We keep getting the same request from hotels and conference venues: a robot that brings drinks and small items to guests and talks to them. I'd like us to build one: on wheels, indoors only, with a tray, a touchscreen for sending it off, and a head that turns to whoever it is speaking to. No arm. Staff load the tray, and it carries 5 kg. It should travel at 0.8 m/s and run 9 hours on a charge. Count on 25 a year, and try to keep the build cost near 18,000 euros.

The buildings decide a lot. Doors and some corridors are 0.9 m wide, and it has to turn round in those. There are 10 mm door sills and 1:12 ramps. Keep it within 750 x 750 mm on the floor, 1.45 m high and 60 kg with its load. The tray should be 0.55 to 0.75 m up and the middle of the screen 0.85 to 1.1 m. We already stock a 10 inch tablet, 240 x 164 x 7 mm, with USB-C in the middle of a long edge, so use that. The head should turn at least 80 degrees to either side, and go from one side to the other within 2.5 seconds. A quarter litre spilled on the tray should stay there. Our colours are white and orange.

It works among the public. It has to stop by itself before it drives into someone, and anyone in front or behind must be able to stop it by hand. A sideways push of a fifth of its weight, anywhere up to the head, shouldn't put it on the floor. Venues have a caretaker with hand tools and no workshop, so fuses must be reachable without tools. We have the usual machine shop, sheet metal, welding, woodwork, printing and painting, plus outside suppliers for castings, mouldings, formed plastics, extrusions, springs and circuit boards.

## Design

**What the building asks of the wheels**

I size for the 60 kg limit, 589 N. A 1:12 ramp pulls back with 589 x 0.083 = 49 N. Rolling resistance at 2% adds 12 N, and starting at 0.5 m/s² adds 30 N, so the wheels must push 91 N. The other hard cases are the 10 mm sill, a push at head height, and a stop on a slippery ramp.

**Turning round in 0.9 m**

Two driven wheels stand on the middle line, 460 mm apart, with a swivel caster near each corner. The robot turns about its own centre and sweeps a circle of about 0.72 m. With the driven wheels in the rear caster row, the front corners would sweep about 1.03 m and jam in the corridor.

**Keeping the driven wheels down**

Six wheels on a rigid plate won't do: a 10 mm sill under the front casters lifts the middle by 5 mm, and the driven wheels hang. So each drive sits on a milled aluminium swing arm that lets the wheel move 17 mm up and 15 mm down. A 63 N spring and the drive's own weight press each wheel down with about 130 N.

The pivot is 115 mm ahead of the axle and 40 mm above the floor, so driving forward adds 40/115 = 0.35 of the pull to the wheel's load. At a friction of 0.5 the pair pulls 130/(1 - 0.17) = 157 N. Backward the same lever takes load away, and 111 N is left.

Each wheel needs 91 x 0.075/2 = 3.4 N m on the ramp. A bought 100 W brushless motor with a 25:1 planetary gearbox gives 6 N m rated and 12 peak. The 150 mm wheel turns at 102 rpm for 0.8 m/s, the motor at 2,550. The wheel runs on its own 17 mm axle in two 6003 bearings, so the gearbox carries no wheel load. At full bump the wheel presses with about 210 N, and the outer bearing takes 210 x 29/20 = 305 N. Scrubbing sideways at a friction of 0.5 adds 105 x 75/20 = 394 N; together that is 699 N, little beside its static rating of about 3,250 N. A spring-applied brake holds each motor.

**When a guest pushes it**

The casters stand as far out as they can swivel inside the skirt. Beyond them, eight steel feet hang 11 mm above the floor and catch the robot after 6 to 11 degrees of heel, as the casters trail. Posts and caster risers are steel, because weight down there helps. I estimate that 110 N m sends the laden robot over with the casters in their worst position; this needs a test.

**A tray through the column**

A tray in front of a closed column would make the robot about 850 mm long. Instead the column is open from side to side and the tray passes through it, over the base, within reach from both flanks. Four 19 mm aluminium uprights form two pillars, and a 38 x 12.7 mm rail between them carries the tray on a 4.76 mm aluminium support. A hand leaning on the tray's edge with 100 N bends the support at the rail: 100 x 177 mm over a 175 mm wide section is 27 MPa. A 3 mm bead closes the tray's rim along the pillars and holds about 0.3 l.

**A head with leads through its neck**

A servo directly under the head would block the leads' way, so it stands beside a hollow spindle with an 18 mm bore and drives it by a 3:1 toothed belt. A 2 kg head of 131 mm radius has about 0.023 kg m²; reaching 90 degrees a second in 0.2 s takes 0.18 N m, and about 1 N m is available. The spindle runs in two 6805 bearings. A hand turning the head against its end pins with 13 N m loads them with 13/0.0355 = 366 N, or about 100 MPa in bending.

**Skins for 25 robots a year**

The cost aim rules out injection moulds for pieces this large. The body, from base to desk, is one rotomoulded PA6 shell with a 4 mm wall: one simple mould and no seam to fill. The skirt is vacuum-formed ABS. Smaller covers, tray and head are printed in PA12 without tools, then painted.

Nylon moves with moisture, so the shell stands on four adjustable studs at its foot and may change 4 mm in height. The neck collar stands on the frame instead, with 3 mm of play to the shell, and keeps its 1 mm gap to the turning sleeve.

**Seeing and stopping**

The orange waist band is polycarbonate that passes infrared, so the laser scanner looks out through it. Three safety radars look through the skirt. At full speed their field ends 0.8 m ahead of the desk. Braking also takes load off the driven wheels, so with locked wheels on a slippery 1:12 ramp (friction 0.4) the force left is 2 x 0.4 x 130/1.14 - 49 = 42 N; 60 kg then needs 0.46 m, plus 0.12 m of reaction. Backward it only creeps at 0.1 m/s, watched by two ultrasonic sensors. The nose is a stop button, and a second one sits high on the back.

**Bought units and leads**

Motors, casters, battery, computer, safety relay, sensors and servo are bought. The battery is 25.6 V, 20 Ah lithium iron phosphate. Tablet and camera leads climb the front pillar, head and stop leads the rear one. Motor leads cross the arms' pivot line, where the swing hardly moves them.

**Building and opening it**

Casters, posts and drives go on the floor plate first, then the battery, then the column frame with the electronics on a rack. The neck follows, and the shell is lowered over everything. Tray, skirt and head come last.

Main fuse, charge fuse and main switch lie behind a magnetic hatch at the back; the control supply's fuse is on the power board in the rack. Rack and battery leave through the side opening once the tray and one cover are off. For the drives, the robot stands on four pins and the skirt slides down them. Hand tools do for the screws, but the stand with these pins isn't in the model yet, nor a way for a caretaker alone to raise 49 kg onto it; both must be added.

**Check against the brief**

- Payload 5 kg: met; with the leaning hand, all at the tray's edge, it puts 40 MPa on the support, which yields at about 240.
- Speed 0.8 m/s: met, at 2,550 of the motor's 3,000 rpm.
- Nine hours: missed. 512 Wh at 56 W is 9.1 h to empty, but it heads for the charger at 20%, after 7.3 h, and parks at 5%, after 8.7 h. A 30 Ah battery, about 3 kg heavier, must replace it: 768 x 0.8/56 = 11 h. The 56 W must first be measured over a working day: the units' ratings come to 55 W without head servo and speakers, before 10 W at the wheels and losses, and nine hours allow 68 W. It has to fit the present 260 x 160 x 110 mm, as the springs and the deck leave little room; to be checked with suppliers.
- Footprint: met, 656 x 619 mm including the desk's overhang, and up to 750 wide once the side feet move out. Height: met, 1.30 m.
- Mass: 49 kg estimated, 54 with load, about 57 with the larger battery and a little more with the wider base; to be weighed.
- Doors and turning in 0.9 m: met; at 750 mm wide the circle grows from 0.72 to about 0.79 m.
- Ramp: met; it asks 91 N of the 157 forward and 111 backward, and the front feet use about 8.4 of their 11 mm.
- Sill: to be tested forward. The front casters ask about 125 N of the 157 at the estimated 54 kg with load, 139 at 57 kg with the larger battery, 152 at 60 kg. The driven wheels, 75 mm in radius, need a friction of 37.4/65 = 0.58 to climb it from rest, so on a floor with 0.5 it takes a run-up. Missed backward, where only 111 N is available. It needs tyres with more grip and stronger springs, to be worked out for both directions and for a hard stop, which mustn't lift the rear casters.
- Tray at 646 mm and screen centre at 983 mm: met.
- Stocked tablet: met; its pocket has 0.5 mm to spare each side and room for an angled plug.
- Spill: met standing on a level floor, about 0.3 l. Missed when driving off or on a ramp, where part of a quarter litre runs over the 3 mm bead. Rim and bead must be higher; how high is to be worked out for a start on the ramp.
- Head: met on paper, 90 degrees each way; 160 degrees takes about 2 s.
- Push: missed at the head. A fifth of the laden weight is 106 N. At the shoulders, 1.0 m up, that is 106 N m and the robot should only heel onto its feet, with little to spare, so this is to be tested; at the head, 131 N m puts it over. More needs a wider base: the side feet must move out by 60 mm, for about 110 + 530 x 0.06 = 142 N m, under a wider skirt with steeper flanks, to stay within 750 mm. That is only 8% over the 131, on an estimate, so it needs a push test too.
- Stopping for people: to be tested at speed, 0.58 m against 0.8 on paper. Missed at a creep: up to 0.1 m/s the radars are muted, so a slow touch is possible. Creeping forward, they must keep a short field, so it will halt just short of a table. Backward only the ultrasonic sensors watch, outside the safety relay; a rear radar must join them.
- Hand stops: met at the back, and in front while the head looks ahead; to be tested with the head turned 90 degrees, when the nose points to one flank. A third stop button must sit on the body's front, which doesn't turn. Fuses without tools: met for the main and charge fuses, missed for the control fuse, which needs the tray and a side cover off. It must join them behind the rear hatch; the panel there is full, so panel and hatch must reach lower. Colours: met. Talking: two 2 W speakers sit in the ears, to be tried in a full room; no microphone is drawn, so the buyer must say whether it should also listen.
- Cost: not costed; parts, moulds and assembly hours must be priced against the 18,000 euros. Printed covers, one simple body mould, flat laser-cut plates and bought drives serve it.

The model that follows doesn't have these changes yet. We can't release it before all of them are in.

design.py (build123d, millimetres) builds the pieces and their assembly, and ends with product, the parts list, where each made piece names the folder of its shop programs. Part 1 of 4:

FILE: design.py
import math
from collections import namedtuple
from functools import cache

from build123d import *
from build123d import SkipClean


# ================================================================ sizes of the skin
# A row is a section: height at y = 0, slope up to the back, half width, front, back, fullness (2 is an ellipse).
DESK_SLOPE, DESK_Z = 20, 1048
JOINT_Z, SKIRT_Z = 189, 20
BODY_WALL, SKIRT_WALL = 4, 3
AROUND = 64  # points round a section
SKIRT_ROWS = [(SKIRT_Z, 0, 282, -276, 276, 3.7), (22, 0, 289, -282, 282, 3.7), (29, 0, 296, -287, 287, 3.7), (60, 0, 305, -290, 290, 3.55),
              (110, 0, 314, -293, 293, 3.4), (188, 0, 324, -297, 297, 3.3)]
BASE_ROWS = [(JOINT_Z, 0, 328, -300, 300, 3.3), (215, 0, 327, -300, 300, 3.3), (260, 0, 322, -295, 295, 3.3), (296, 0, 314, -286, 286, 3.3)]
BEVEL_ROWS = [BASE_ROWS[-1], (306, 0, 295, -269, 272, 3.3)]
COLUMN_ROWS = [BEVEL_ROWS[-1], (312, 0, 245, -246, 262, 3.3), (321, 0, 197, -227, 252, 3.6), (336, 0, 167, -213, 245, 4.2),
               (360, 0, 151, -205, 241, 4.8), (400, 0, 145, -204, 239, 5.2), (480, 0, 141, -211, 234, 5.2), (600, 3, 136, -222, 213, 5.2),
               (740, 9, 129, -236, 178, 5.2), (860, 15, 122, -246, 141, 5.2), (950, 19, 118, -250, 119, 5.3), (985, DESK_SLOPE, 117, -254, 109, 5.5),
               (1002, DESK_SLOPE, 117, -269, 101, 6), (1011, DESK_SLOPE, 117, -298, 95, 7), (1021, DESK_SLOPE, 117, -314, 87, 8),
               (1033, DESK_SLOPE, 116, -319, 73, 8), (1043, DESK_SLOPE, 112, -316, 53, 8), (1047, DESK_SLOPE, 107, -311, 36, 8),
               (DESK_Z, DESK_SLOPE, 101, -304, 18, 8)]
BODY_MOUTH = (0, 0, 290, -263, 263, 3.3)  # the inner edge of the flange that the body stands on
FLARE_ROWS = SKIRT_ROWS + [(227, 0, 326, -298, 298, 3.3)]  # the skirt's taper, carried on past its rim
# The waist band as (y, upper edge, lower edge). On the flank its upper edge sinks no lower than the body's foot that it hides
BAND_ROWS = [(-300, 207, 185), (-220, 207, 181), (-150, 206, 172), (-95, 201, 158), (0, 194, 128), (110, 194, 96),
             (200, 198, 118), (280, 207, 182), (300, 207, 185)]  # it rises again at the back
BAND_T, BAND_PROUD = 2.5, (-1, 1.5)  # its face at the lower and the upper edge, from the skirt's taper: in front it leans 10 degrees to the scanner's beam
BAND_LAP, BAND_STEP, BAND_BOND = 15, 25, 0.8  # its leg inside the skirt, the angle of the step to that, and the line of polyurethane glue
# The body's wall overhangs the band's upper edge and sheds water past it; a sponge cord in the rebate's cove, squeezed by 30%, shuts the joint
WAIST_GAP, WAIST_PLAY, WAIST_CORD = 1.5, 5, 7
REBATE_PROUD, FLANGE_EDGE = BAND_PROUD[1] - BAND_T - WAIST_PLAY, 2
SCAN_GAP_Y, SCAN_GAP_TOP = -150, 201  # behind the band the body's foot is cut back, and the scanner looks out under the seal
FLOAT = 4  # the shell stands on its foot alone, and may grow or shrink so far in height past all that the frame carries
BOND, PRINT_FIT = 0.2, 0.3  # the glue line, to which a print is sanded; the play on each side of a print that is used as it comes

# The side opening as (y, z): the orange frame's outer edge, its inner edge, and the liner's throat at the seam.
OUTER, INNER, THROAT = range(3)
OPENING = [((28, 982), (-4, 950), (-8, 932)), ((-20, 977), (-40, 947), (-38, 928)), ((-98, 953), (-92, 931), (-84, 915)),
           ((-160, 927), (-140, 910), (-124, 899)), ((-184, 895), (-156, 878), (-138, 872)), ((-188, 790), (-152, 780), (-132, 780)),
           ((-184, 650), (-142, 650), (-122, 650)), ((-174, 520), (-122, 535), (-103, 540)), ((-158, 425), (-102, 478), (-85, 490)),
           ((-115, 390), (-60, 449), (-52, 462)), ((-20, 372), (15, 434), (15, 448)), ((100, 366), (100, 427), (88, 446)),
           ((165, 384), (140, 448), (117, 462)), ((190, 460), (148, 510), (124, 510)), ((152, 650), (127, 650), (105, 650)),
           ((112, 795), (86, 793), (69, 788)), ((76, 905), (42, 895), (27, 884)), ((54, 962), (20, 938), (9, 922))]
LINER_X, LINER_WALL, LINER_FLANGE, FRAME_DEPTH, FRAME_SPLIT_Z, FRAME_GAP = 103, 3, 6, 16, 645, 0.8
LIP_T, LIP_GAP = 1.6, 2
LIP_SEAL = (4, 3)  # foam tape under that lip, squeezed by a third
SEAM_FLANGE, SEAL, SEAL_T, SEAL_GAP, RAIL_SEAL_L, RAIL_SEAL_Y = 10, (2, 7), 3, 2, 16, (-127, 116)  # foam, squeezed by a third
SHELF_W, SHELF_Y, SHELF_Z = 184, (-70, 70), 454  # the level shelf on the opening's floor
GRIP, GRIP_R, GRIP_FLOOR_X, GRIP_WALL = [(-20, 217), (96, 217), (112, 256), (-38, 256)], 9, 288, 3
GRIP_LAP, GRIP_FOOT_T = 14, 4
HATCH_TURN, HATCH_OFFSET, HATCH_GAP = 37, 43, 0.8
HATCH_SLIT, HATCH_LUG_L, HATCH_LUG_Z = 3.5, 26, (72, 104)  # two lugs bridge the wider gap at the corner hatch's front edge
TABLET_W, TABLET_L, TABLET_T, TABLET_R, TABLET_Y = 164, 240, 7, 7, -178
CRADLE_RIM, CRADLE_FLOOR, TAPE_T = 1.5, 3, 1
PLUG_POCKET, CRADLE_FLANGE = (18, 22), (192, -75, 132)  # the flange is bonded under the desk: width, front, back
TRAY_W, TRAY_FRONT, TRAY_BACK, TRAY_R = 392, -185, 141, 45
TRAY_Z, TRAY_FLOOR_Z, TRAY_RIM_Z, TRAY_WALL, TRAY_RIM, TRAY_BEAD = 632, 646, 653, 3, 6, 3
TRAY_WAIST = [(0, -117), (107, -135), (135, -171), (135, TRAY_FRONT)], [(135, TRAY_BACK), (106, 122), (0, 101)]  # round the front and the rear pillar
WING_SPAN, WING_R, WING_T, WING_Y, WING_Z = 508, 55, 12, 121, 1000
WING_SIDE = [(-5, -66), (45, -72), (134, -60), (122, 2), (25, 60), (-5, 68)]  # seen from the side, on the leaning face
NECK_Y, NECK_D, COLLAR_Z, COLLAR_PLAY, NECK_GAP, SLEEVE_H = 17, 128, 1074, 3, 1, 31
BLEND_PLAY, BLEND = 0.5, [(1.8, 10), (3.5, 5.5), (7, 2.6), (12, 1.2)]  # from the collar into the desk, as (out, up)
HEAD_R, HEAD_Z, HEAD_TOP, HEAD_WALL, HEAD_FLOOR, NECK_BLEND = 131, 1232, 1300, 3, 4, 12
CAP_SEAM = [(-140, 61), (-60, 53), (0, 42), (28, 32), (52, 16), (85, 0), (140, -8)]  # (y, z) from the head's centre
LID_R, LID_DEPTH = 101, 14
NOSE_RISE, NOSE_D, NOSE_TIP, NOSE_SOCKET_D, EAR_SOCKET_D, SOCKET_FLOOR = 13, 26, 159, 50, 56, 121

# ================================================================ sizes inside
PITCH = {3: 0.5, 4: 0.7, 5: 0.8, 6: 1, 8: 1.25, 16: 1, 22: 1}
CLEAR = {3: 3.4, 4: 4.5, 5: 5.5, 6: 6.6, 8: 9}
THIN, SHEET, PLATE, THICK = 1.52, 3.04, 4.76, 6.35  # stock gauges
BEND_R = {THIN: 2, SHEET: 4, PLATE: 6}
WASHERS = {4: (4.3, 9, 0.8), 5: (5.3, 10, 1), 6: (6.4, 12, 1.6)}  # ISO 7089
WIDE_WASHER, NUT = (5.3, 15, 1.2), (5, 8, 4.7)  # ISO 7093 and ISO 4032, M5

# Chassis
CASTER_D, CASTER_H, CASTER_TRAIL, CASTER_PLATE, CASTER_PLATE_T, CASTER_HOLES, RISER_W, RISER_H = 75, 100, 22, 60, 2.5, 48, 63.5, 19.05
FLOOR_W, FLOOR_L, FLOOR_R = 570, 520, 150
FLOOR_Z = CASTER_H + RISER_H
FLOOR_TOP = FLOOR_Z + THICK
POST_W, POST_H = 25.4, 128
DECK_W, DECK_Y, DECK_R = 350, (-235, 255), 60
DECK_Z = FLOOR_TOP + POST_H
DECK_TOP = DECK_Z + THICK
BATTERY_WINDOW, RACK = (270, 220), (272, 248)  # the battery lifts out through the deck; the rack with the electronics is that window's lid
RACK_TOP = DECK_TOP + PLATE
HANGER_Z = SKIRT_Z - 0.1  # room for the skirt's paint
HANGER_D, HANGER_L, SPIGOT_D, SPIGOT_PLAY = 19.05, FLOOR_Z - HANGER_Z, 12, 1
CUSHION_T, CUSHION_GAP = 4, 2.9  # a sponge washer on each spigot, squeezed by 28%, is all that presses on the skirt
FOOT_D, FOOT_Z, FOOT_RAMP, FOOT_RECESS = 31, 11, 5, (12, 4)  # the feet clear a 10 mm sill and a 5 degree ramp, and ride up a step of 15
JACK_D, JACK_L = 19.05, FLOOR_Z - SKIRT_Z + 2
BUSHING_D = 26


def pair(x, *rest):
    return [(x, *rest), (-x, *rest)]


def corners(x, y, about=(0, 0)):
    return [(about[0] + a * x, about[1] + b * y) for b in (-1, 1) for a in (1, -1)]


def circle_of(d, count, start=45):
    return [(d / 2 * math.cos(a), d / 2 * math.sin(a)) for a in (math.radians(start + 360 * k / count) for k in range(count))]


# The casters stand as far out as they can swivel inside the skirt; the hangers' feet as far as the skirt hides them; risers and posts are of steel, low down.
# A push of 48 N m from the side unloads two casters, 95 heel the robot 6 degrees onto its feet, and it goes over at 110 to 125, as the casters trail
CASTERS, POSTS, JACKS = corners(196, 192), corners(100, 190), corners(196, 108)
FLANK_HANGERS, END_HANGERS, HANGER_EAR_R = corners(266, 140), corners(112, 260), 13
HANGERS = FLANK_HANGERS + END_HANGERS
CASTER_SCREWS = [p for c in CASTERS for p in corners(CASTER_HOLES / 2, CASTER_HOLES / 2, c)]
CASTER_WELL_D, WELL_DEPTH, RACK_SCREWS = 121, 10, corners(126, 117)
FLOOR_BUSHINGS, DECK_BUSHINGS = pair(95, -130) + pair(55, 182) + [(0, 182)], pair(135, -150) + pair(60, 145)

# Drive: x runs outward along the wheel's axis
WHEEL_D, WHEEL_W, TRACK, GEAR_RATIO = 150, 40, 460, 25
AXLE_Z, WHEEL_X = WHEEL_D / 2, (TRACK - WHEEL_W) / 2
ARM_X, ARM_T, ARM_BOSS_R, ARM_EYE_R, TAIL_R, TAIL_Y = 147, 19, 36, 14, 10, 93.5
PIVOT_Y, PIVOT_Z = -115, 40  # low and far ahead, so that traction changes the wheel's load by a third of itself only
ARM_MID, HOUSING_X, ARM_EYE = ARM_X + ARM_T / 2, ARM_X + ARM_T, (PIVOT_Y, PIVOT_Z - AXLE_Z)
GEARBOX_D, GEARBOX_PILOT, GEARBOX_PCD, GEAR_SHAFT_D, GEAR_SHAFT_L = 50, (35, 4), 44, 12, 24.5  # the output face of a size 50 planetary gearbox
PILOT_D, HOUSING_PCD, COUNTERBORE = 30, 58, 9
GEARBOX_L, MOTOR_L, BRAKE_L, ENCODER_L, RELEASE_REACH = 62, 48, 20, 10, 38
WHEEL_BEARING, NECK_BEARING = (17, 22.8, 35, 10), (25, 28.8, 37, 7)  # 6003 and 6805: bore, inner ring, outside, width
BEARING_X, SPACER_L, FLANGE_T = 196, 10, 8
HUB_D, HUB_L, HUB_WEB, HUB_HOLES = 120, 42, 16, circle_of(72, 6, 0)
KEYS = {"gear": (4, 12, -14.5, GEAR_SHAFT_D / 2 - 2.5), "wheel": (5, 12, 47, WHEEL_BEARING[0] / 2 - 3)}  # DIN 6885 A: width, length, place, floor
COUPLING_L, WASHER_T = 38, 3
PIN_D, BUSH_D, BUSH_FLANGE = 10, 14, 1.5
BLOCK_W, BLOCK_L, BLOCK_SLOT, BLOCK_ROOT, BLOCK_LEAD_IN = 44.45, 31.75, ARM_T + 2 * BUSH_FLANGE + 0.3, 32, 1
BLOCK_SCREWS, BLOCK_DOWELS, DOWEL_D, DOWEL_L, DOWEL_DEPTH, DOWEL_SLOT_L = corners(14, 9), [(0, -10), (0, 10)], 5, 16, 10, 6
SPRING_Y, SEAT_T, SEAT_H = 57, 3, 10
# 63 N on the arm and the drive's own weight put 130 N on each wheel, and the casters keep 275 N. The driver ramps at 0.5 m/s2, and the front casters
# stay down up to 2.5. Locked wheels stop the laden robot from 0.8 m/s in 0.17 m, in 0.27 on a wet floor, and in 0.45 down a slippery ramp of 1:12.
SPRING_WIRE, SPRING_D, SPRING_COILS, SPRING_FREE, SPRING_FITTED = 2.8, 28, 18, 129, 100
SPRING_Z = AXLE_Z + TAIL_R + SEAT_T
DRIVE_WINDOW, WHEEL_WINDOW, MOTOR_WINDOW = (140, -58, 78), 156, (56, 40)  # inner edge, front and back; room for wheel and motor at full bump
BUFFER_D, BUFFER_T = 10, 3
STOP_BRACKET_X, STOP_BRACKET_HOLES, STOP_BRACKET_DROP = 90, (10, 24), 84


def tail_at(z):
    """The arm's swing, and the y of its tail's end, when that stands at this height."""
    reach, rise = TAIL_Y - PIVOT_Y, AXLE_Z - PIVOT_Z
    angle = math.asin((z - PIVOT_Z) / math.hypot(reach, rise))
    return math.degrees(angle - math.atan2(rise, reach)), PIVOT_Y + math.hypot(reach, rise) * math.cos(angle)


(BUMP, BUMP_Y), (DROOP, STOP_Y) = tail_at(FLOOR_Z - BUFFER_T - TAIL_R), tail_at(FLOOR_Z - STOP_BRACKET_DROP + BUFFER_T + TAIL_R)  # 17 up, 15 down at the wheel
SHELL_BRACKET_X, SHELL_BRACKET_Y, SHELL_BRACKET_HOLES, SHELL_SCREW_X, NUT_PLATE = 237, 106, (10, 24), 297, (14, 30)
STUD_L, STUD_RISE, STUD_SHIFT = 45, 3, 1.5  # the shell stands on four studs, each set so far up or down and to any side
SHELL_BRACKET_TOP = JOINT_Z - 2 * (WIDE_WASHER[2] + NUT[2]) - STUD_RISE

# Electrics: a bought unit is its case, the pitch of its screws, and its place
Unit = namedtuple("Unit", "size holes places")
BATTERY, STRAP_W, STRAP_FOOT, CRADLE_LIP_H = (260, 160, 110), 60, 108, 60
PAD, PAD_T, PAD_GAP = (50, 100), 5, 3.5  # foam, squeezed by 30%
STRAP_SCREWS = corners(18, 97)
DRIVER = Unit((126, 74, 30), corners(69, 28), [(0, -130)])  # between the arms' pivots; like contactors and resistor it hangs under the floor plate, terminals down
CONTACTOR = Unit((40, 34, 45), pair(26, 0), pair(42, 142))
RESISTOR = Unit((28, 15, 15), pair(20, 0), [(-36, 108)])
SADDLE, FEED_D = Unit((16, 12, 8), pair(13, 0), [(0, 40), (0, -38)]), 5  # they hold the driver's two feeds up, over the gap between the motors
RADAR, RADAR_TURN = Unit((50, 20, 40), pair(31, 0), [(0, -228), *pair(200, -163)]), 60  # one under the floor plate, two on it, turned outward
COMPUTER = Unit((115, 100, 40), corners(64, 40), [(0, -62)])
RELAY = Unit((54, 80, 34), [(0, -46), (0, 46)], [(-100, -56)])
UNIT_FOOT = 3
FAN_AT, FAN_W, FAN_H, FAN_HOLES = (102, -70), 60, 25, corners(25, 25)
SCANNER_AT, SCANNER_HOLES, SCANNER_RISER_W, SCANNER_RISER_H = (0, -230), corners(20, 20), 50.8, 22.225  # its beam, 47.4 over its foot, lies at 195
Board = namedtuple("Board", "size holes place plugs")
POWER_BOARD = Board((120, 84), corners(55, 37), (-70, 65),
                    {"inlet": (-42, 33), "relay": (-18, -34), "computer": (20, -34), "fan": (42, -34), "scanner": (42, 34), "motion": (2, 34), "driver": (24, 34)})
MOTION_BOARD = Board((120, 84), corners(55, 37), (70, 65),
                     {"left brake": (-42, -34), "relay": (-24, -34), "computer": (-4, -34), "release": (18, -34), "right brake": (42, -34),
                      "supply": (-40, 34), "left sonar": (-23, 34), "right sonar": (-10, 34), "driver": (3, 34), "servo": (19, 34), "head": (39, 34)})
HEAD_BOARD = Board((80, 40), corners(36, 16), (0, NECK_Y), {"base": (0, 0), "lamp": (0, -14), "right speaker": (31, 0), "left speaker": (-31, 0)})
BOARD_T, BOARD_LIFT, HEAD_BOARD_LIFT = 1.6, 6, 34
PANEL_FLANGE, PANEL_DROP, PANEL_HOLE_Z, PANEL_MAGNET_Z, SOCKET_X, FUSE_X, PULL_X = 24, 60, -33, -14, -31, 48, 82
PANEL_HOLE_D, PANEL_KEY = 22.5, (3.2, 13)  # IEC 60947-5-1, for 22 mm panel units; the notch's width and its end from the axis
BUTTON_D, BUTTON_HOLE_D, NUT_T = 16, 25.4 * 41 / 64, 4  # the same standard, for 16 mm units: 16.2 to 16.4
SWITCH_BODY, SWITCH_KNOB_D, SWITCH_SCREWS = (48, 48, 50), 28, corners(18, 18)
MAGNET_D, MAGNET_T = 10, 3
SONAR_ROW, SONAR_TURN, STOP_ROW, BUTTON_ROW, BUTTON_TURN, CAMERA_ROW = 4.5, 25, 8.55, 8.05, 8, 11.5
SONAR_BIGHT = [(135, 150, 2), (230, 150, 2), (230, 205, 2), (135, 205, 10)]  # the slack in an ultrasonic sensor's lead: x, y, height over the floor plate
CAMERA, CAMERA_BACK, CAMERA_EYES, CAMERA_EYE_D = (56, 19, 11), 7.5, (-14, 14), 16

# Column frame
BAR, UPRIGHT_X, FRONT_Y, REAR_Y, LEAN = 19.05, 50, -178, 227, 11
SHOULDER_TOP, SHOULDER_W, SHOULDER_BEND_Y, SHOULDER_FRONT, SHOULDER_BACK = 1000, 180, -44, -192, 91.5
SHOULDER_Z = SHOULDER_TOP - PLATE
GUSSET_W, GUSSET_FOOT, GUSSET_H, GUSSET_SCREW_X, GUSSET_SCREW_Y, GUSSET_SCREWS_UP = 160, 42, 110, 66, 30, (45, 95)
RAIL_W, RAIL_T, RAIL_SCREW_X = 38.1, 12.7, 11
RAIL_TOP = TRAY_Z - PLATE
RAIL_Z, CROSS_Z = RAIL_TOP - RAIL_T / 2, RAIL_TOP - RAIL_T - BAR / 2
LUG_Y, LUG_T, LUG_HOLE_D, SEAM_BOSS_D = (-112, 102), 8, 5, 15  # the lugs' screws take 0.5 N m only, for the nylon's sake
TIE_HEIGHTS = (430, 580, 730)
SUPPORT_W, SUPPORT_Y, SUPPORT_EDGE, SUPPORT_SCREWS, TRAY_SCREWS = 330, (-105, 70), 0.5, corners(RAIL_SCREW_X, 50, (0, -20)), corners(150, 65, (0, -18))
INSERT_D, INSERT_L, INSERT_HEAD_D, INSERT_HEAD_T = 5.6, 8, 7.1, 0.8  # headed M4 heat-set inserts, whose heads bear on the tray's support
WING_BRACKET_W, WING_BRACKET_Z, WING_BRACKET_SCREWS = 120, (-115, 30), pair(UPRIGHT_X, -102) + pair(UPRIGHT_X, -62)
WING_SCREWS, WING_BOSS_D, WING_COUNTERBORE = pair(28, -45) + pair(28, 12), 15, 6.5
WING_SLEEVE_D, WING_SLEEVE_FLANGE = 9, (12.5, 1.5)

# Neck
NECK_PCD, NECK_PILOT_D, NECK_SPACER_L, LOWER_BEARING_Z = 80, 46, 37, 1030
UPPER_BEARING_Z = LOWER_BEARING_Z + NECK_BEARING[3] + NECK_SPACER_L
SPINDLE_Z = UPPER_BEARING_Z + NECK_BEARING[3]
SPINDLE_BORE, HEAD_PILOT_D, HEAD_PCD, SLEEVE_TOP_T = 18, 30, 56, 6
NECK_FLANGE_D, COLLAR_BORE, COLLAR_LIP, LEG_D, LEG_FLOOR = 95, 100, (112, 116, 6), 14, 3.5  # the lip stands in the sleeve, 1 clear of it, and keeps dust out
COLLAR_LEGS = circle_of(NECK_FLANGE_D + LEG_D + 2 * PRINT_FIT, 3, 90)
SLEEVE_Z = COLLAR_Z + NECK_GAP
NECK_TOP = SLEEVE_Z + SLEEVE_H
PAN, PAN_STOP, STOP_PIN_R, STOP_PIN_Z, NECK_BODY_D, SPINDLE_FLANGE_D = 90, 95, 35.5, 78, 60, 86
HEAD_PIN_D, STOP_PIN_D, PIN_FIT = 8, 6, 0.02  # they bear 13 N m, a hand on the head
STOP_PIN_TURN = PAN_STOP + math.degrees(math.asin((HEAD_PIN_D + STOP_PIN_D) / 2 / STOP_PIN_R))
BELT_PITCH, BELT_W, HEAD_TEETH, SERVO_TEETH, SERVO_X = 3, 9, 60, 20, 67.8  # belt 261-3M
PULLEY_W, PULLEY_HUB_L, SERVO_SHAFT_D = 12, 10, 8
SET_SCREW_Z, FLAT_L, SPINDLE_FLAT, SERVO_FLAT = PULLEY_W + PULLEY_HUB_L / 2, 8, 11.7, 3.5  # the set screws bear on flats, so far from the axes
PULLEY_Z = LOWER_BEARING_Z - NECK_SPACER_L - PULLEY_HUB_L - PULLEY_W
SERVO_CASE, SERVO_MIDDLE, SERVO_PLATE, BELT_TAKE_UP = (28.5, 46.5, 34), 12, (36, 88), 2
SERVO_HOLES, SERVO_SLOTS = corners(11, 20, (0, SERVO_MIDDLE)), [(0, SERVO_MIDDLE + y) for y in (-35, 35)]
CAP_POSTS, LEDGE_Z = circle_of(176, 3, 90), -20


# ================================================================ helpers
def tan(degrees):
    return math.tan(math.radians(degrees))


def cos(degrees):
    return math.cos(math.radians(degrees))


X, Y, Z = Vector(1, 0, 0), Vector(0, 1, 0), Vector(0, 0, 1)
UP_TO = (Align.CENTER, Align.CENTER, Align.MIN)
DOWN_FROM = (Align.CENTER, Align.CENTER, Align.MAX)


def facing(point, way):
    """A place whose z axis points that way."""
    return Plane(point, z_dir=way).location


Bore = namedtuple("Bore", "at along d depth kind", defaults=["drill"])  # kind: drill, ream or tap; depth is that of the full size


def run_out(hole):
    """How much deeper than its full size a hole is drilled, and with which drill."""
    return {"drill": (0, hole.d), "ream": (0.6, round(hole.d - 0.2, 1)), "tap": (3 * PITCH.get(hole.d, 0), round(hole.d - PITCH.get(hole.d, 0) + 1e-6, 1))}[hole.kind]


def drilled(holes):
    """What drill, reamer and tap take away."""
    cutters = []
    for hole in holes:
        more, core = run_out(hole)
        steps = [(0, -1), (hole.d / 2, -1), (hole.d / 2, hole.depth)] + [(core / 2, hole.depth), (core / 2, hole.depth + more)] * bool(more)
        outline = Wire.make_polygon([(r, 0, z) for r, z in steps + [(0, hole.depth + more + 0.3 * core)]])
        cutters.append(facing(hole.at, hole.along) * Solid.revolve(Face(outline), 360, Axis.Z))
    return cutters


def through(points, top, thickness, d, kind="drill"):
    return [Bore((x, y, top), (0, 0, -1), d, thickness + (2 * PITCH[d] if kind == "tap" else 1), kind) for x, y in points]


def chamfered(corners_):
    """A turned section (diameter, z, chamfer) as plain (radius, z) points."""
    points, out = [Vector(c[0] / 2, c[1]) for c in corners_], []
    for k, (p, corner) in enumerate(zip(points, corners_)):
        size = corner[2] if len(corner) > 2 else 0
        out += [p + (q - p).normalized() * size for q in (points[k - 1], points[(k + 1) % len(points)])] if size else [p]
    return [(round(p.X, 4), round(p.Y, 4)) for p in out]


def section(corners_):
    """The half section of a turned piece, to revolve about z."""
    return Face(Wire.make_polygon([(r, 0, z) for r, z in chamfered(corners_)]))


def turned(corners_, holes=()):
    with BuildPart() as piece:
        revolve(section(corners_), Axis.Z)
        if holes:
            add(drilled(holes), mode=Mode.SUBTRACT)
    return piece.part


def ring(bore, d, length, edge=0):
    return [(bore, 0, edge), (d, 0, edge), (d, length, edge), (bore, length, edge)]


Fold = namedtuple("Fold", "underside t width")  # corners (y, z) of the sheet's underside; the metal lies to their left


def fold_section(fold):
    """The section of a bent sheet, to extrude along x."""
    points = [Vector(*p) for p in fold.underside]
    ways = [(b - a).normalized() for a, b in zip(points, points[1:])]
    lefts = [Vector(-w.Y, w.X) for w in ways]
    upper = [p + (a + b) / (1 + a.dot(b)) * fold.t for p, a, b in zip(points, lefts[:1] + lefts, lefts + lefts[-1:])]
    with BuildSketch(Plane.YZ) as outline:
        Polygon(*[(p.X, p.Y) for p in points + upper[::-1]], align=None)
        for k in range(1, len(points) - 1):
            inner, outer = (upper[k], points[k]) if ways[k - 1].cross(ways[k]).Z > 0 else (points[k], upper[k])
            for corner, radius in ((inner, BEND_R[fold.t]), (outer, BEND_R[fold.t] + fold.t)):
                fillet(outline.vertices().sort_by_distance(corner)[0], radius)
    return outline.sketch


def row_at(rows, at):
    """The section at a fractional row number, on curves that pass through the rows and never overshoot them."""
    steps = [math.hypot(b[0] - a[0], max(abs(v - u) for u, v in zip(a[2:5], b[2:5]))) for a, b in zip(rows, rows[1:])]
    rates = [[(v - u) / h for u, v in zip(a, b)] for a, b, h in zip(rows, rows[1:], steps)]
    slopes = [rates[0], *([2 * p * q / (p + q) if p * q > 0 else 0 for p, q in zip(a, b)] for a, b in zip(rates, rates[1:])), rates[-1]]
    k = min(int(at), len(steps) - 1)
    t, h = at - k, steps[k]
    return [(1 + 2 * t) * (1 - t) ** 2 * a + t * (1 - t) ** 2 * h * p + t * t * (3 - 2 * t) * b + t * t * (t - 1) * h * q
            for a, b, p, q in zip(rows[k], rows[k + 1], slopes[k], slopes[k + 1])]


def row_point(row, turn):
    """The point of a section at that angle from the back."""
    z, slope, half, front, back, n = row
    s, c = math.sin(math.radians(turn)), cos(turn)
    r = (abs(s) ** n + abs(c) ** n) ** (-1 / n)
    y = (front + back) / 2 + (back - front) / 2 * r * c
    return Vector(-half * r * s, y, z + y * tan(slope))


TURNS = [360 * k / AROUND for k in range(AROUND)]


def skin_at(rows, at, turns):
    """Points of the skin, each with its outward normal."""
    row, above = row_at(rows, at), row_at(rows, at + 1e-3)
    return [(p := row_point(row, t), (row_point(row, t + 0.01) - row_point(row, t - 0.01)).cross(row_point(above, t) - p).normalized()) for t in turns]


def row_through(rows, y, z):
    """The fractional row whose plane passes through (y, z)."""
    low, high = 0, len(rows) - 1
    for _ in range(24):
        row = row_at(rows, mid := (low + high) / 2)
        low, high = (mid, high) if row[0] + y * tan(row[1]) < z else (low, mid)
    return low


def flank_x(y, z):
    _, _, half, front, back, n = row_at(COLUMN_ROWS, row_through(COLUMN_ROWS, y, z))
    return half * (1 - abs((2 * y - front - back) / (back - front)) ** n) ** (1 / n)


def desk_z(x, y):
    """The height of the column's top."""
    low, high = [row[1] for row in COLUMN_ROWS].index(DESK_SLOPE), len(COLUMN_ROWS) - 1
    for _ in range(24):
        z, slope, half, front, back, n = row_at(COLUMN_ROWS, mid := (low + high) / 2)
        low, high = (mid, high) if abs(x / half) ** n + abs((2 * y - front - back) / (back - front)) ** n < 1 else (low, mid)
    return z + y * tan(slope)


def loop(points):
    return Wire([Edge.make_spline(points, periodic=True, parameters=list(range(len(points) + 1)))])


def lofted(runs, wall, floor, roof=None):
    """The solid inside runs of rows that meet at creases, less a wall. floor, roof: outward normals of the closed ends."""
    bands = [[skin_at(rows, k + i / 4, TURNS) for i in range(5)] for rows in runs for k in range(len(rows) - 1)]
    mitre = lambda a, b: (a + b) / (1 + a.dot(b))
    level = lambda n: Vector(n.X, n.Y, 0) / (1 - n.Z ** 2)
    seams = [loop([p - mitre(n, floor) * wall for p, n in bands[0][0]]),
             *(loop([p - mitre(n, m) * wall for (p, n), (_, m) in zip(a[-1], b[0])]) for a, b in zip(bands, bands[1:])),
             loop([p - (mitre(n, roof) if roof else level(n)) * wall for p, n in bands[-1][-1]])]
    faces = [Shell.make_loft([seams[k], *(loop([p - n * wall for p, n in spots]) for spots in band[1:-1]), seams[k + 1]]).face()
             for k, band in enumerate(bands)]
    return Solid(Shell([Face(seams[0]), *faces, Face(seams[-1])])).fix()


def hoop(loops):
    """A closed band whose section has a corner on each loop; a list of loops is a curved stretch of it."""
    runs = [run if isinstance(run, list) else [run] for run in loops]
    flats = [Face.make_surface_from_curves(a[-1].edge(), b[0].edge()) for a, b in zip(runs, runs[1:] + runs[:1]) if a[-1] is not b[0]]
    return Solid(Shell(flats + [Shell.make_loft(run).face() for run in runs if len(run) > 1])).fix()


def on_skin(rows, at, turn):
    """A plane that touches the skin, with z outward and x level."""
    (point, normal), = skin_at(rows, at, [turn])
    return Plane(point, Z.cross(normal), normal)


# ================================================================ frames of reference
DESK = Plane((0, TABLET_Y, DESK_Z + TABLET_Y * tan(DESK_SLOPE)), X, Z.rotate(Axis.X, DESK_SLOPE))
WING = Pos(0, WING_Y, WING_Z) * Rot(LEAN, 0, 0)
BACKWARD = Y.rotate(Axis.X, LEAN)
NOSE = Plane((0, 0, 0), X, -Y.rotate(Axis.X, -NOSE_RISE))
EARS = [Plane((0, 0, 0), Y, X), Plane((0, 0, 0), -Y, -X)]
STOP, EYE = on_skin(COLUMN_ROWS, STOP_ROW, 0), on_skin(COLUMN_ROWS, CAMERA_ROW, 180)
SONARS = [on_skin(SKIRT_ROWS, SONAR_ROW, turn) for turn in (-SONAR_TURN, SONAR_TURN)]
RELEASE, RESET = (on_skin(COLUMN_ROWS, BUTTON_ROW, turn) for turn in (-BUTTON_TURN, BUTTON_TURN))
RADARS = [Pos(*RADAR.places[0], FLOOR_Z) * Rot(0, 180, 0), *(Pos(x, y, FLOOR_TOP) * Rot(0, 0, math.copysign(RADAR_TURN, x)) for x, y in RADAR.places[1:])]

# A bay is a hatch in the skirt and the panel behind it: plane, the hatch's width and heights, the panel's face, top, width and screws, the magnets' x.
Bay = namedtuple("Bay", "plane width z face top panel_w screws magnet_x")
HATCH = Plane(X.rotate(Axis.Z, HATCH_TURN) * HATCH_OFFSET, X.rotate(Axis.Z, HATCH_TURN), -Y.rotate(Axis.Z, HATCH_TURN))
CHARGE_BAY = Bay(HATCH, 124, (32, 147), 323, FLOOR_TOP + THIN, 110, pair(30, 9), 46)
POWER_BAY = Bay(Plane((0, 0, 0), -X, Y), 202, (46, 126), 255, FLOOR_Z, 196, pair(66, 9), 66)  # at the back


def panel_place(bay):
    return Plane(bay.plane.origin + bay.plane.z_dir * (bay.face - PANEL_FLANGE - THIN) + Z * bay.top, -bay.plane.x_dir, Z).location


def on_panel(x):
    """A place on a panel's face, with z outward and y down."""
    return Plane((x, PANEL_FLANGE + THIN, PANEL_HOLE_Z), X, Y).location


def bay_magnets(bay):
    return pair(bay.magnet_x, bay.top + PANEL_MAGNET_Z)


SLOPE = Plane((0, SHOULDER_BEND_Y, SHOULDER_Z), X, DESK.z_dir)  # the underside of the shoulder plate's sloping half


def rear_y(z):
    """The middle of the rear uprights at that height."""
    return REAR_Y - (z - DECK_TOP) * tan(LEAN)


WING_STANDOFF = (WING_Y - rear_y(WING_Z)) * cos(LEAN) - BAR / 2 - THICK  # from the wing's face to its bracket
FRONT_SCREW_Y = FRONT_Y - 3
FRONT_L = SHOULDER_Z + (FRONT_Y - SHOULDER_BEND_Y) * tan(DESK_SLOPE) - DECK_TOP
REAR_L = (SHOULDER_Z - DECK_TOP) / cos(LEAN)
REAR_FOOT = Pos(0, REAR_Y, DECK_TOP) * Rot(LEAN, 0, 0)
GUSSET_Y = {"front": FRONT_Y + BAR / 2, "rear": REAR_Y - BAR / 2 / cos(LEAN)}


def unit_screws(unit):
    return [(x + a, y + b) for x, y in unit.places for a, b in unit.holes]


def board_screws(board):
    return [(board.place[0] + a, board.place[1] + b) for a, b in board.holes]


def world(place, *point):
    return (place * Pos(*point)).position


# ================================================================ the skin
UPPER, LOWER = 1, 2


def band_edge(which, rise=0.0):
    """The heights round the band's upper or lower edge, raised square to that edge."""
    def spot(turn):
        point = row_point(SKIRT_ROWS[-1], turn)
        return Vector(point.X, point.Y, row_at(BAND_ROWS, row_through(BAND_ROWS, 0, point.Y))[which])

    ways = [(spot(turn + 1) - spot(turn - 1)).normalized() for turn in TURNS]
    return [spot(turn).Z + rise / math.hypot(way.X, way.Y) for turn, way in zip(TURNS, ways)]


def waist_line(heights, proud):
    """A line round the base at these heights, or level at one, so far proud of the skirt's taper."""
    heights = heights if isinstance(heights, list) else [heights] * AROUND
    spots = [skin_at(FLARE_ROWS, row_through(FLARE_ROWS, 0, z), [turn])[0] for turn, z in zip(TURNS, heights)]
    return loop([Vector(point.X, point.Y, z) + Vector(normal.X, normal.Y, 0).normalized() * proud for (point, normal), z in zip(spots, heights)])


def band_line(edge, rise, proud):
    return waist_line(band_edge(edge, rise), proud)


def round_cord(radius, first, last, sunk=0):
    """Lines on an arc about the middle of the cove for the waist's sealing cord; 0 degrees is outward, 90 up."""
    rise, proud = WAIST_GAP - WAIST_CORD / 2, REBATE_PROUD + WAIST_CORD / 2 - sunk
    return [band_line(UPPER, rise + radius * cos(90 - a), proud + radius * cos(a)) for a in range(first, last - 1, -30)]


def rebated(wall, bevel):
    """The body less a wall, with the rebate for the band; its soffit ends in a bevel that begins so far proud."""
    rebate = hoop([waist_line(JOINT_Z - 1, bevel + 8), *(waist_line(JOINT_Z + FLANGE_EDGE - down, REBATE_PROUD - wall - down) for down in (FLANGE_EDGE + 1, 0)),
                   round_cord(WAIST_CORD / 2 + wall, 180, 90), *(band_line(UPPER, WAIST_GAP + wall + up, bevel + up) for up in (0, 8))])
    with SkipClean():
        return lofted([BASE_ROWS, BEVEL_ROWS, COLUMN_ROWS], wall, -Z, DESK.z_dir) - rebate


@cache
def body_form():
    return rebated(0, BAND_PROUD[1])


def body_hollow():
    """The melt fills the wall's corners on the inside."""
    floor, back = JOINT_Z + BODY_WALL, REBATE_PROUD - BODY_WALL
    with SkipClean():
        return rebated(BODY_WALL, BAND_PROUD[1] - BODY_WALL - 0.3) - hoop([waist_line(floor + up, back + out) for up, out in ((-1, -2.4), (2.5, 0.4), (3.5, 3.5), (-1, 3.5))])


@cache
def skirt_form(wall=0):
    return lofted([SKIRT_ROWS], wall, -Z)


@cache
def opening_edge(which, grow=0.0):
    """Points (y, z) round one of the opening's three outlines, grown outward."""
    steps = [math.dist(a[INNER], b[INNER]) ** 0.5 for a, b in zip(OPENING, OPENING[1:] + OPENING[:1])]
    marks = [sum(steps[:k]) for k in range(len(steps) + 1)]
    curve = Edge.make_spline([row[which] for row in OPENING], periodic=True, parameters=marks).geom_adaptor()
    spots = [(Vector(curve.Value(t)), Vector(curve.DN(t, 1)).normalized()) for t in (marks[-1] * k / AROUND for k in range(AROUND))]
    return [(p.X + way.Y * grow, p.Y - way.X * grow) for p, way in spots]


def opening_loop(which, x, grow=0.0):
    return loop([(x, y, z) for y, z in opening_edge(which, grow)])


def grip_outline(grow=0.0):
    with BuildSketch(Plane.YZ) as outline:
        Polygon(*GRIP, align=None)
        fillet(outline.vertices(), GRIP_R)
        if grow:
            offset(amount=grow)
    return outline.sketch


def cradle_outline(grow=0.0):
    """The tablet's rim, with an ear for its plug on the left and a finger notch on the right."""
    more = 0.5 + CRADLE_RIM + grow
    with BuildSketch() as outline:
        RectangleRounded(TABLET_W + 2 * more, TABLET_L + 2 * more, TABLET_R + more)
        with Locations((-TABLET_W / 2 - 6, 0)):
            RectangleRounded(28 + 2 * grow, 28 + 2 * grow, 4 + grow)
        with Locations((TABLET_W / 2, 0)):
            RectangleRounded(18 + 2 * grow, 18 + 2 * grow, 4 + grow)
    return outline.sketch


def body_mouth():
    return Face(loop([row_point(BODY_MOUTH, turn) for turn in TURNS]))


def scan_gap():
    with BuildSketch(Plane.XY.offset(JOINT_Z)) as gap:
        with Locations((0, SCAN_GAP_Y)):
            Rectangle(680, 160, align=(Align.CENTER, Align.MAX))
    return gap.sketch


SHELL_SCREWS = corners(SHELL_SCREW_X, SHELL_BRACKET_Y)
BODY_HOLES = [*(Bore((x, y, JOINT_Z), Z, CLEAR[5], BODY_WALL + 1) for x, y in SHELL_SCREWS),
              *(Bore(world(WING, x, 0, z), -BACKWARD, WING_BOSS_D + 2 * FLOAT + 2, 22) for x, z in WING_SCREWS),
              Bore(STOP.origin + STOP.z_dir, -STOP.z_dir, PANEL_HOLE_D, 8),  # stop button
              *(Bore(b.origin + b.z_dir, -b.z_dir, BUTTON_HOLE_D, 8) for b in (RELEASE, RESET)),  # brake release and reset
              *(Bore(EYE.from_local_coords((x, 0, 3)), -EYE.z_dir, CAMERA_EYE_D, 9) for x in CAMERA_EYES)]  # under the desk


def make_body_shell():
    with SkipClean(), BuildPart() as shell:
        add(body_form())
        add(body_hollow(), mode=Mode.SUBTRACT)
        extrude(Face(opening_loop(OUTER, -200, -FLOAT)), 400, dir=X, mode=Mode.SUBTRACT)
        extrude(grip_outline(), 400, both=True, mode=Mode.SUBTRACT)
        extrude(DESK * cradle_outline(PRINT_FIT), 2 * BODY_WALL, both=True, mode=Mode.SUBTRACT)
        extrude(body_mouth(), JOINT_Z + 2 * BODY_WALL, dir=Z, mode=Mode.SUBTRACT)
        extrude(scan_gap(), SCAN_GAP_TOP - JOINT_Z, both=True, mode=Mode.SUBTRACT)
        with Locations((0, NECK_Y, COLLAR_Z + 4)):
            Cylinder(NECK_D / 2 + COLLAR_PLAY, 60, align=DOWN_FROM, mode=Mode.SUBTRACT)
        add(drilled(BODY_HOLES), mode=Mode.SUBTRACT)
    return shell.part


def hatch_outline(bay, grow=0.0):
    with BuildSketch() as outline:
        with Locations((0, sum(bay.z) / 2)):
            RectangleRounded(bay.width + 2 * grow, bay.z[1] - bay.z[0] + 2 * grow, 7 + grow)
    return outline.sketch


def wheel_wells():
    with BuildSketch() as wells:
        with Locations(*CASTERS):
            Circle(CASTER_WELL_D / 2)
        with Locations(*pair(TRACK / 2, 0)):
            RectangleRounded(WHEEL_W + 14, WHEEL_D + 6, 10)
    return wells.sketch


SKIRT_HOLES = [*(Bore((x, y, SKIRT_Z), Z, SPIGOT_D + 2 * SPIGOT_PLAY, SKIRT_WALL + 1) for x, y in HANGERS),
               *(Bore((x, y, SKIRT_Z), Z, 22, SKIRT_WALL + 1) for x, y in JACKS),
               *(Bore(s.origin + s.z_dir, -s.z_dir, PANEL_HOLE_D, 6) for s in SONARS)]


@cache
def skirt_tub():
    return skirt_form() - skirt_form(SKIRT_WALL)


def make_skirt():
    with SkipClean(), BuildPart() as skirt:
        add(skirt_tub())
        add(hoop([band_line(LOWER, 0, -10), waist_line(JOINT_Z + 1, -10), waist_line(JOINT_Z + 1, 10), band_line(LOWER, 0, 10)]), mode=Mode.SUBTRACT)
        extrude(wheel_wells(), SKIRT_Z + WELL_DEPTH, mode=Mode.SUBTRACT)
        for bay in (CHARGE_BAY, POWER_BAY):
            extrude(bay.plane * hatch_outline(bay), 400, mode=Mode.SUBTRACT)
        add(drilled(SKIRT_HOLES), mode=Mode.SUBTRACT)
    return skirt.part


def hatch(bay, outline):
    """A push on its lower edge tips it off its magnets."""
    with BuildPart() as cover:
        with BuildSketch(bay.plane.offset(bay.face)):
            with Locations(*bay_magnets(bay)):
                Circle(MAGNET_D / 2 + 2)
        extrude(amount=50)
        add(skirt_form(SKIRT_WALL / 2), mode=Mode.INTERSECT)
        add(skirt_tub() & Solid.extrude(bay.plane * outline.face(), bay.plane.z_dir * 400))
        with BuildSketch(bay.plane.offset(bay.face)):
            with Locations(*bay_magnets(bay)):
                Circle(MAGNET_D / 2 + 0.2)
        extrude(amount=MAGNET_T, mode=Mode.SUBTRACT)
    return cover.part


def make_hatch():
    edge = -CHARGE_BAY.width / 2
    with BuildSketch() as outline:
        add(hatch_outline(CHARGE_BAY, -HATCH_GAP))
        with Locations((edge, 0)):
            Rectangle(2 * HATCH_SLIT, 400, mode=Mode.SUBTRACT)
        with Locations(*[(edge + PRINT_FIT, z) for z in HATCH_LUG_Z]):
            Rectangle(2 * HATCH_SLIT, HATCH_LUG_L, align=(Align.MIN, Align.CENTER))
    return hatch(CHARGE_BAY, outline.sketch)


def make_rear_hatch():
    return hatch(POWER_BAY, hatch_outline(POWER_BAY, -HATCH_GAP))


# The band's section as (edge, rise, proud), from the leg's end up over the step
BAND_LEG = -SKIRT_WALL - BAND_BOND
BAND_OUTSIDE = [(LOWER, -BAND_LAP, BAND_LEG), (LOWER, -BAND_BOND / 2, BAND_LEG), (LOWER, (BAND_PROUD[0] - BAND_LEG) / tan(BAND_STEP) - BAND_BOND / 2, BAND_PROUD[0]),
                (UPPER, 0, BAND_PROUD[1])]
BAND_INSIDE = [(edge, rise + BAND_T * tan(bend / 2), proud - BAND_T) for (edge, rise, proud), bend in zip(BAND_OUTSIDE, (0, BAND_STEP, BAND_STEP, 0))]


def make_waist_band():
    """Its leg is bonded inside the skirt, down to the step that beds on the skirt's rim, and its upper edge runs under the body's wall; it widens along the flanks.
    Its orange dye passes infrared and it has a clear hard coat, so that it is the laser scanner's window;
    it leans, and throws its reflection 25 clear of the beam."""
    with BuildPart() as band:
        add(hoop([band_line(*corner) for corner in BAND_OUTSIDE + BAND_INSIDE[::-1]]))
    return band.part


def other_hand(piece):
    with BuildPart() as mirrored:
        add(piece.mirror(Plane.YZ))
    return mirrored.part


@cache
def make_right_grip():
    """It goes in from inside, up to its flange; its foot is bolted to the chassis with the shell."""
    back, floor, lining = GRIP_FLOOR_X - GRIP_WALL, JOINT_Z + BODY_WALL, BODY_WALL + BOND
    length = 2 * SHELL_BRACKET_Y + NUT_PLATE[1]
    with BuildPart() as flange:
        extrude(Pos(back, 0, 0) * grip_outline(GRIP_LAP), 50, dir=X)
        add(lofted([BASE_ROWS], lining, -Z), mode=Mode.INTERSECT)
        add(lofted([BASE_ROWS], lining + GRIP_WALL, -Z), mode=Mode.SUBTRACT)
    with BuildPart() as grip:
        extrude(Pos(back, 0, 0) * grip_outline(-BOND), 50, dir=X)
        add(lofted([BASE_ROWS], 0, -Z), mode=Mode.INTERSECT)
        add(flange.part)
        with Locations((back, 0, floor)):  # web and foot
            Box(GRIP_WALL, length, 36, align=(Align.MIN, Align.CENTER, Align.MIN))
            Box(SHELL_SCREW_X + NUT_PLATE[0] / 2 - back, length, GRIP_FOOT_T, align=(Align.MIN, Align.CENTER, Align.MIN))
        extrude(Pos(GRIP_FLOOR_X, 0, 0) * grip_outline(-BOND - GRIP_WALL), 50, dir=X, mode=Mode.SUBTRACT)
        with Locations(*[(x, y, floor) for x, y in SHELL_SCREWS[::2]]):
            Cylinder(CLEAR[5] / 2 + PRINT_FIT, GRIP_FOOT_T, align=UP_TO, mode=Mode.SUBTRACT)
    return grip.part


def make_left_grip():
    return other_hand(make_right_grip())


def on_flank(grow, proud):
    """The orange frame's outline, grown outward, so far proud of the column's flank."""
    return loop([(flank_x(y, z) + proud, y, z) for y, z in opening_edge(OUTER, grow)])


@cache
def orange_frame():
    """The bevel from the column's flank in to the liner; the shell's edge floats under its lip."""
    lip = [on_flank(-2 * FLOAT, LIP_GAP), on_flank(0, LIP_GAP), on_flank(0, LIP_GAP + LIP_T), on_flank(-2 * FLOAT - LIP_T, LIP_GAP + LIP_T + 0.5)]
    return hoop([*lip, opening_loop(INNER, LINER_X + 2), opening_loop(INNER, LINER_X), opening_loop(INNER, LINER_X, LINER_FLANGE + 0.3),
                 opening_loop(INNER, LINER_X - FRAME_DEPTH / 2, LINER_FLANGE + 0.3), on_flank(-2 * FLOAT, -FRAME_DEPTH)])


def frame_half(way):
    with BuildPart() as half:
        add(orange_frame())
        split(bisect_by=Plane((0, 0, FRAME_SPLIT_Z), z_dir=way).offset(FRAME_GAP / 2))  # a joint behind the tray
    return half.part


@cache
def make_upper_right_frame():
    return frame_half(Z)


@cache
def make_lower_right_frame():
    return frame_half(-Z)


def make_upper_left_frame():
    return other_hand(make_upper_right_frame())


def make_lower_left_frame():
    return other_hand(make_lower_right_frame())


SEAM_MAGNETS = [end(opening_edge(THROAT, SEAL[1] + SEAM_BOSS_D / 2 + 0.5), key=lambda p: p[1]) for end in (min, max)]

@cache
def make_right_liner():
    """With its orange frame it is the service cover of that side."""
    wall = LINER_WALL
    with BuildPart() as liner:
        with BuildSketch(Plane.XY.offset(SHELF_Z)):
            with Locations((0, sum(SHELF_Y) / 2)):
                RectangleRounded(SHELF_W, SHELF_Y[1] - SHELF_Y[0], 25)
        extrude(amount=-40)
        fillet(liner.edges().group_by(Axis.Z)[-1], 4)
        with BuildSketch(Plane.YZ.offset(RAIL_W / 2)):  # lugs beside the tray's rail
            with Locations(*[(y + math.copysign(13, y), RAIL_Z - 3) for y in LUG_Y]):
                RectangleRounded(40, 17, 3)
        extrude(amount=LUG_T)
        add(Solid.make_loft([opening_loop(THROAT, 0, wall / 2), opening_loop(INNER, LINER_X, wall / 2)], ruled=True), mode=Mode.INTERSECT)
        add(hoop([opening_loop(THROAT, 0), opening_loop(INNER, LINER_X), opening_loop(INNER, LINER_X, LINER_FLANGE),
                  opening_loop(INNER, LINER_X - wall, LINER_FLANGE), opening_loop(INNER, LINER_X - wall, wall - 0.5), opening_loop(THROAT, wall, wall + 0.5),
                  opening_loop(THROAT, wall, SEAM_FLANGE), opening_loop(THROAT, SEAL_GAP / 2, SEAM_FLANGE), opening_loop(THROAT, SEAL_GAP / 2, SEAL[0] - 0.3),
                  opening_loop(THROAT, 0, SEAL[0] - 0.3)]))
        with Locations((0, 0, RAIL_Z)):  # notches round the rail
            Box(RAIL_W, 400, RAIL_T + 2 * SEAL_GAP, mode=Mode.SUBTRACT)
        with Locations(*[facing((RAIL_W / 2, y, RAIL_Z), X) for y in LUG_Y]):
            Cylinder(LUG_HOLE_D / 2, LUG_T, align=UP_TO, mode=Mode.SUBTRACT)
        with Locations(*[facing((0, y, z), X) for y, z in SEAM_MAGNETS]):  # behind the seam
            Cylinder(SEAM_BOSS_D / 2, 2 * MAGNET_T, align=UP_TO)
            Cylinder(MAGNET_D / 2 + 0.2, MAGNET_T, align=UP_TO, mode=Mode.SUBTRACT)
    return liner.part


def make_left_liner():
    return other_hand(make_right_liner())


def make_seam_seal():
    """It lies in the liners' seam below the tray."""
    with BuildPart() as seal:
        with BuildSketch():
            add(Face(loop(opening_edge(THROAT, SEAL[1])), [loop(opening_edge(THROAT, SEAL[0]))]))
            with Locations((0, RAIL_Z - RAIL_T / 2)):
                Rectangle(600, 600, align=(Align.CENTER, Align.MIN), mode=Mode.SUBTRACT)
        extrude(amount=SEAL_T, dir=Z)
    return seal.part


def pad(size, thickness):
    with BuildPart() as piece:
        with BuildSketch():
            RectangleRounded(*size, 3)
        extrude(amount=thickness)
    return piece.part


def make_rail_seal():
    """It shuts the liners' notch over the rail."""
    return pad((RAIL_W, RAIL_SEAL_L), SEAL_T)


def tray_outline(inset=0):
    front, back = TRAY_WAIST
    half = [*front, (TRAY_W / 2, TRAY_FRONT), (TRAY_W / 2, TRAY_BACK), *back]
    with BuildSketch() as outline:
        Polygon(*half, *[(-x, y) for x, y in half[-2:0:-1]], align=None)
        fillet([v for v in outline.vertices() if abs(v.X) > TRAY_W / 2 - 1], TRAY_R)
        if inset:
            offset(amount=-inset, kind=Kind.INTERSECTION)
    return outline.sketch


def make_tray():
    under = TRAY_FLOOR_Z - TRAY_WALL - TRAY_Z
    with BuildPart() as tray:
        extrude(tray_outline(), TRAY_RIM_Z - TRAY_Z)
        with BuildSketch(Plane.XY.offset(TRAY_FLOOR_Z - TRAY_Z)):  # the rim stands only outside the column
            with Locations((0, (TRAY_FRONT + TRAY_BACK) / 2)):
                RectangleRounded(TRAY_W - 2 * TRAY_RIM, TRAY_BACK - TRAY_FRONT - 2 * TRAY_RIM, TRAY_R - TRAY_RIM)
        extrude(amount=TRAY_RIM_Z - TRAY_FLOOR_Z, taper=-15, mode=Mode.SUBTRACT)
        with Locations((0, 0, TRAY_FLOOR_Z - TRAY_Z)):
            Box(2 * TRAY_WAIST[0][-1][0] + 2, 400, 10, align=UP_TO, mode=Mode.SUBTRACT)
        with BuildSketch(Plane.XY.offset(TRAY_FLOOR_Z - TRAY_Z)):  # a low bead along the pillars keeps 0.3 l of spill in the tray
            add(tray_outline())
            add(tray_outline(TRAY_WALL), mode=Mode.SUBTRACT)
        extrude(amount=TRAY_BEAD)
        with BuildSketch():  # ribs and bosses underneath
            add(tray_outline(TRAY_WALL))
            with Locations(*[(x, 0) for x in (-150, -75, 75, 150)]):
                Rectangle(2, 400, mode=Mode.SUBTRACT)
            with Locations(*{(0, y) for _, y in TRAY_SCREWS}):
                Rectangle(400, 2, mode=Mode.SUBTRACT)
            with Locations(*TRAY_SCREWS):
                Circle(6, mode=Mode.SUBTRACT)
        extrude(amount=under, mode=Mode.SUBTRACT)
        with Locations(*TRAY_SCREWS):
            Cylinder(INSERT_D / 2, INSERT_L + 2, align=UP_TO, mode=Mode.SUBTRACT)
            Cylinder(INSERT_HEAD_D / 2 + 0.2, INSERT_HEAD_T, align=UP_TO, mode=Mode.SUBTRACT)
    return tray.part


def make_wing():
    with BuildPart() as wing:
        with BuildSketch():
            with Locations((0, 200)):
                RectangleRounded(WING_SPAN, 400, WING_R)
                RectangleRounded(WING_SPAN - 2 * WING_T, 400 - 2 * WING_T, WING_R - WING_T, mode=Mode.SUBTRACT)
        extrude(amount=100, both=True)
        with BuildSketch(Plane.YZ) as side:
            Polygon(*WING_SIDE, align=None)
            fillet([v for v in side.vertices() if v.X > 100], 18)
            fillet([v for v in side.vertices() if 20 < v.X < 50], 40)
        extrude(amount=WING_SPAN, both=True, mode=Mode.INTERSECT)
        broad = [wing.faces().filter_by(Axis.Y).sort_by(Axis.Y)[0]]
        upright = [f for f in wing.faces() if abs(f.normal_at().Z) < 1e-6 and f.area > 2000]
        fillet([e for f in upright + broad for e in f.edges() if sum(e in g.edges() for g in upright) == 1], 4)
        with BuildSketch(Plane.XZ):  # bosses through the shell to the frame
            with Locations(*WING_SCREWS):
                Circle(WING_BOSS_D / 2)
        extrude(amount=WING_STANDOFF)
        with Locations(*[facing((x, WING_T, z), Y) for x, z in WING_SCREWS]):
            CounterBoreHole(WING_SLEEVE_D / 2 + PRINT_FIT, WING_SLEEVE_FLANGE[0] / 2 + PRINT_FIT, WING_COUNTERBORE)
    return wing.part


# It takes the screw's preload off the nylon
WING_SLEEVE_L = WING_STANDOFF + WING_T - WING_COUNTERBORE
WING_SLEEVE = [(CLEAR[6], -WING_SLEEVE_L), (WING_SLEEVE_D, -WING_SLEEVE_L, 0.3), (WING_SLEEVE_D, 0), (WING_SLEEVE_FLANGE[0], 0), (*WING_SLEEVE_FLANGE, 0.3),
               (CLEAR[6], WING_SLEEVE_FLANGE[1])]


def make_wing_sleeve():
    return turned(WING_SLEEVE)


def make_tablet_cradle():
    """It is bonded under the desk and moves with the shell; the tablet lifts out of it by the finger notch."""
    depth, (flange_w, flange_front, flange_back) = TABLET_T + TAPE_T + CRADLE_FLOOR, CRADLE_FLANGE
    seat = DESK.location.inverse() * EYE.offset(-CAMERA_BACK - CAMERA[2]).location
    low, high = sorted((world(seat, 0, y, -1.5) for y in (-CAMERA[1] / 2, CAMERA[1] / 2)), key=lambda p: p.Z)
    with BuildPart() as cradle:
        extrude(cradle_outline(), -depth)
        with BuildSketch(Plane.XY.offset(-BODY_WALL - BOND / 2)):
            with Locations((0, (flange_front + flange_back) / 2)):
                RectangleRounded(flange_w, flange_back - flange_front, 10)
        extrude(amount=-CRADLE_FLOOR)
        for x in (-CAMERA[0] / 2, CAMERA[0] / 2):  # ribs and the camera's seat
            with BuildSketch(Plane.YZ.offset(x)):
                Polygon((high.Y, -depth), (high.Y, high.Z), (low.Y, low.Z), (-35, -depth), align=None)
            extrude(amount=3, both=True)
        with Locations(seat):
            Box(CAMERA[0] + 8, CAMERA[1] + 2, 3, align=DOWN_FROM)
        with BuildSketch():
            RectangleRounded(TABLET_W + 1, TABLET_L + 1, TABLET_R + 0.5)
            with Locations((TABLET_W / 2, 0)):
                RectangleRounded(15, 15, 2.5)
        extrude(amount=-TABLET_T - TAPE_T, mode=Mode.SUBTRACT)
        with BuildSketch():  # right through, for the angled plug in the tablet's edge
            with Locations((1 - TABLET_W / 2, 0)):
                RectangleRounded(*PLUG_POCKET, 2.5, align=(Align.MAX, Align.CENTER))
        extrude(amount=-depth, mode=Mode.SUBTRACT)
    return cradle.part


TAPE, TAPES = (20, 20), corners(60, 95)  # pads of removable mounting tape


def make_tablet_tape():
    return pad(TAPE, TAPE_T)


def make_neck_collar():
    # A piece of its own on the shoulder plate, so that its gap to the sleeve holds while the shell slides on it
    r, height, (lip_bore, lip_d, lip_h) = NECK_D / 2, COLLAR_Z - SHOULDER_TOP, COLLAR_LIP
    with BuildPart() as collar:
        revolve(section([(NECK_D - 6, -60), (NECK_D, -60), (NECK_D, 0, 0.6), (lip_d, 0), (lip_d, lip_h, 0.5), (lip_bore, lip_h), (lip_bore, 0), (COLLAR_BORE, 0),
                         (COLLAR_BORE, -3), (NECK_D - 6, -3)]), Axis.Z)
        with BuildSketch(Plane.YZ):
            Polygon((-r - 1, -65), (r + 1, -65), (r + 1, -38), (-15, -38), (-r - 1, -56), align=None)
        extrude(amount=r + 1, both=True, mode=Mode.SUBTRACT)
        with Locations(*COLLAR_LEGS):  # hollow legs, centred on the neck housing's flange
            Cylinder(LEG_D / 2, height, align=DOWN_FROM)
        with Locations(*[(x, y, lip_h) for x, y in COLLAR_LEGS]):
            CounterBoreHole(CLEAR[4] / 2, 4.3, lip_h + height - LEG_FLOOR)
    return collar.part


def make_collar_blend():
    # A loose ring that lies on the desk and covers the shell's play round the collar
    def line(out, up):
        return loop([DESK.to_local_coords(Vector(x, NECK_Y + y, desk_z(x, NECK_Y + y) + up)) for x, y in circle_of(NECK_D + 2 * out, AROUND)])

    sole = [line(out, 0) for out in (*range(BLEND[-1][0], 0, -2), BLEND_PLAY)]
    with BuildPart() as blend:
        add(hoop([[line(*point) for point in BLEND], *sole, line(BLEND_PLAY, BLEND[0][1])]))
    return blend.part


HEAD_SCREWS, HEAD_PIN = circle_of(HEAD_PCD, 4), (0, -STOP_PIN_R)
NECK_SLEEVE = [(NECK_D - 10, 0, 0.5), (NECK_D, 0, 0.5), (NECK_D, SLEEVE_H, 0.5), (HEAD_PILOT_D, SLEEVE_H, 0.5), (HEAD_PILOT_D, SLEEVE_H - SLEEVE_TOP_T, 0.5),
               (NECK_D - 10, SLEEVE_H - SLEEVE_TOP_T)]
SLEEVE_HOLES = through(HEAD_SCREWS, SLEEVE_H, SLEEVE_TOP_T, CLEAR[4]) + through([HEAD_PIN], SLEEVE_H, SLEEVE_TOP_T, HEAD_PIN_D + 0.3)


def make_neck_sleeve():
    return turned(NECK_SLEEVE, SLEEVE_HOLES)
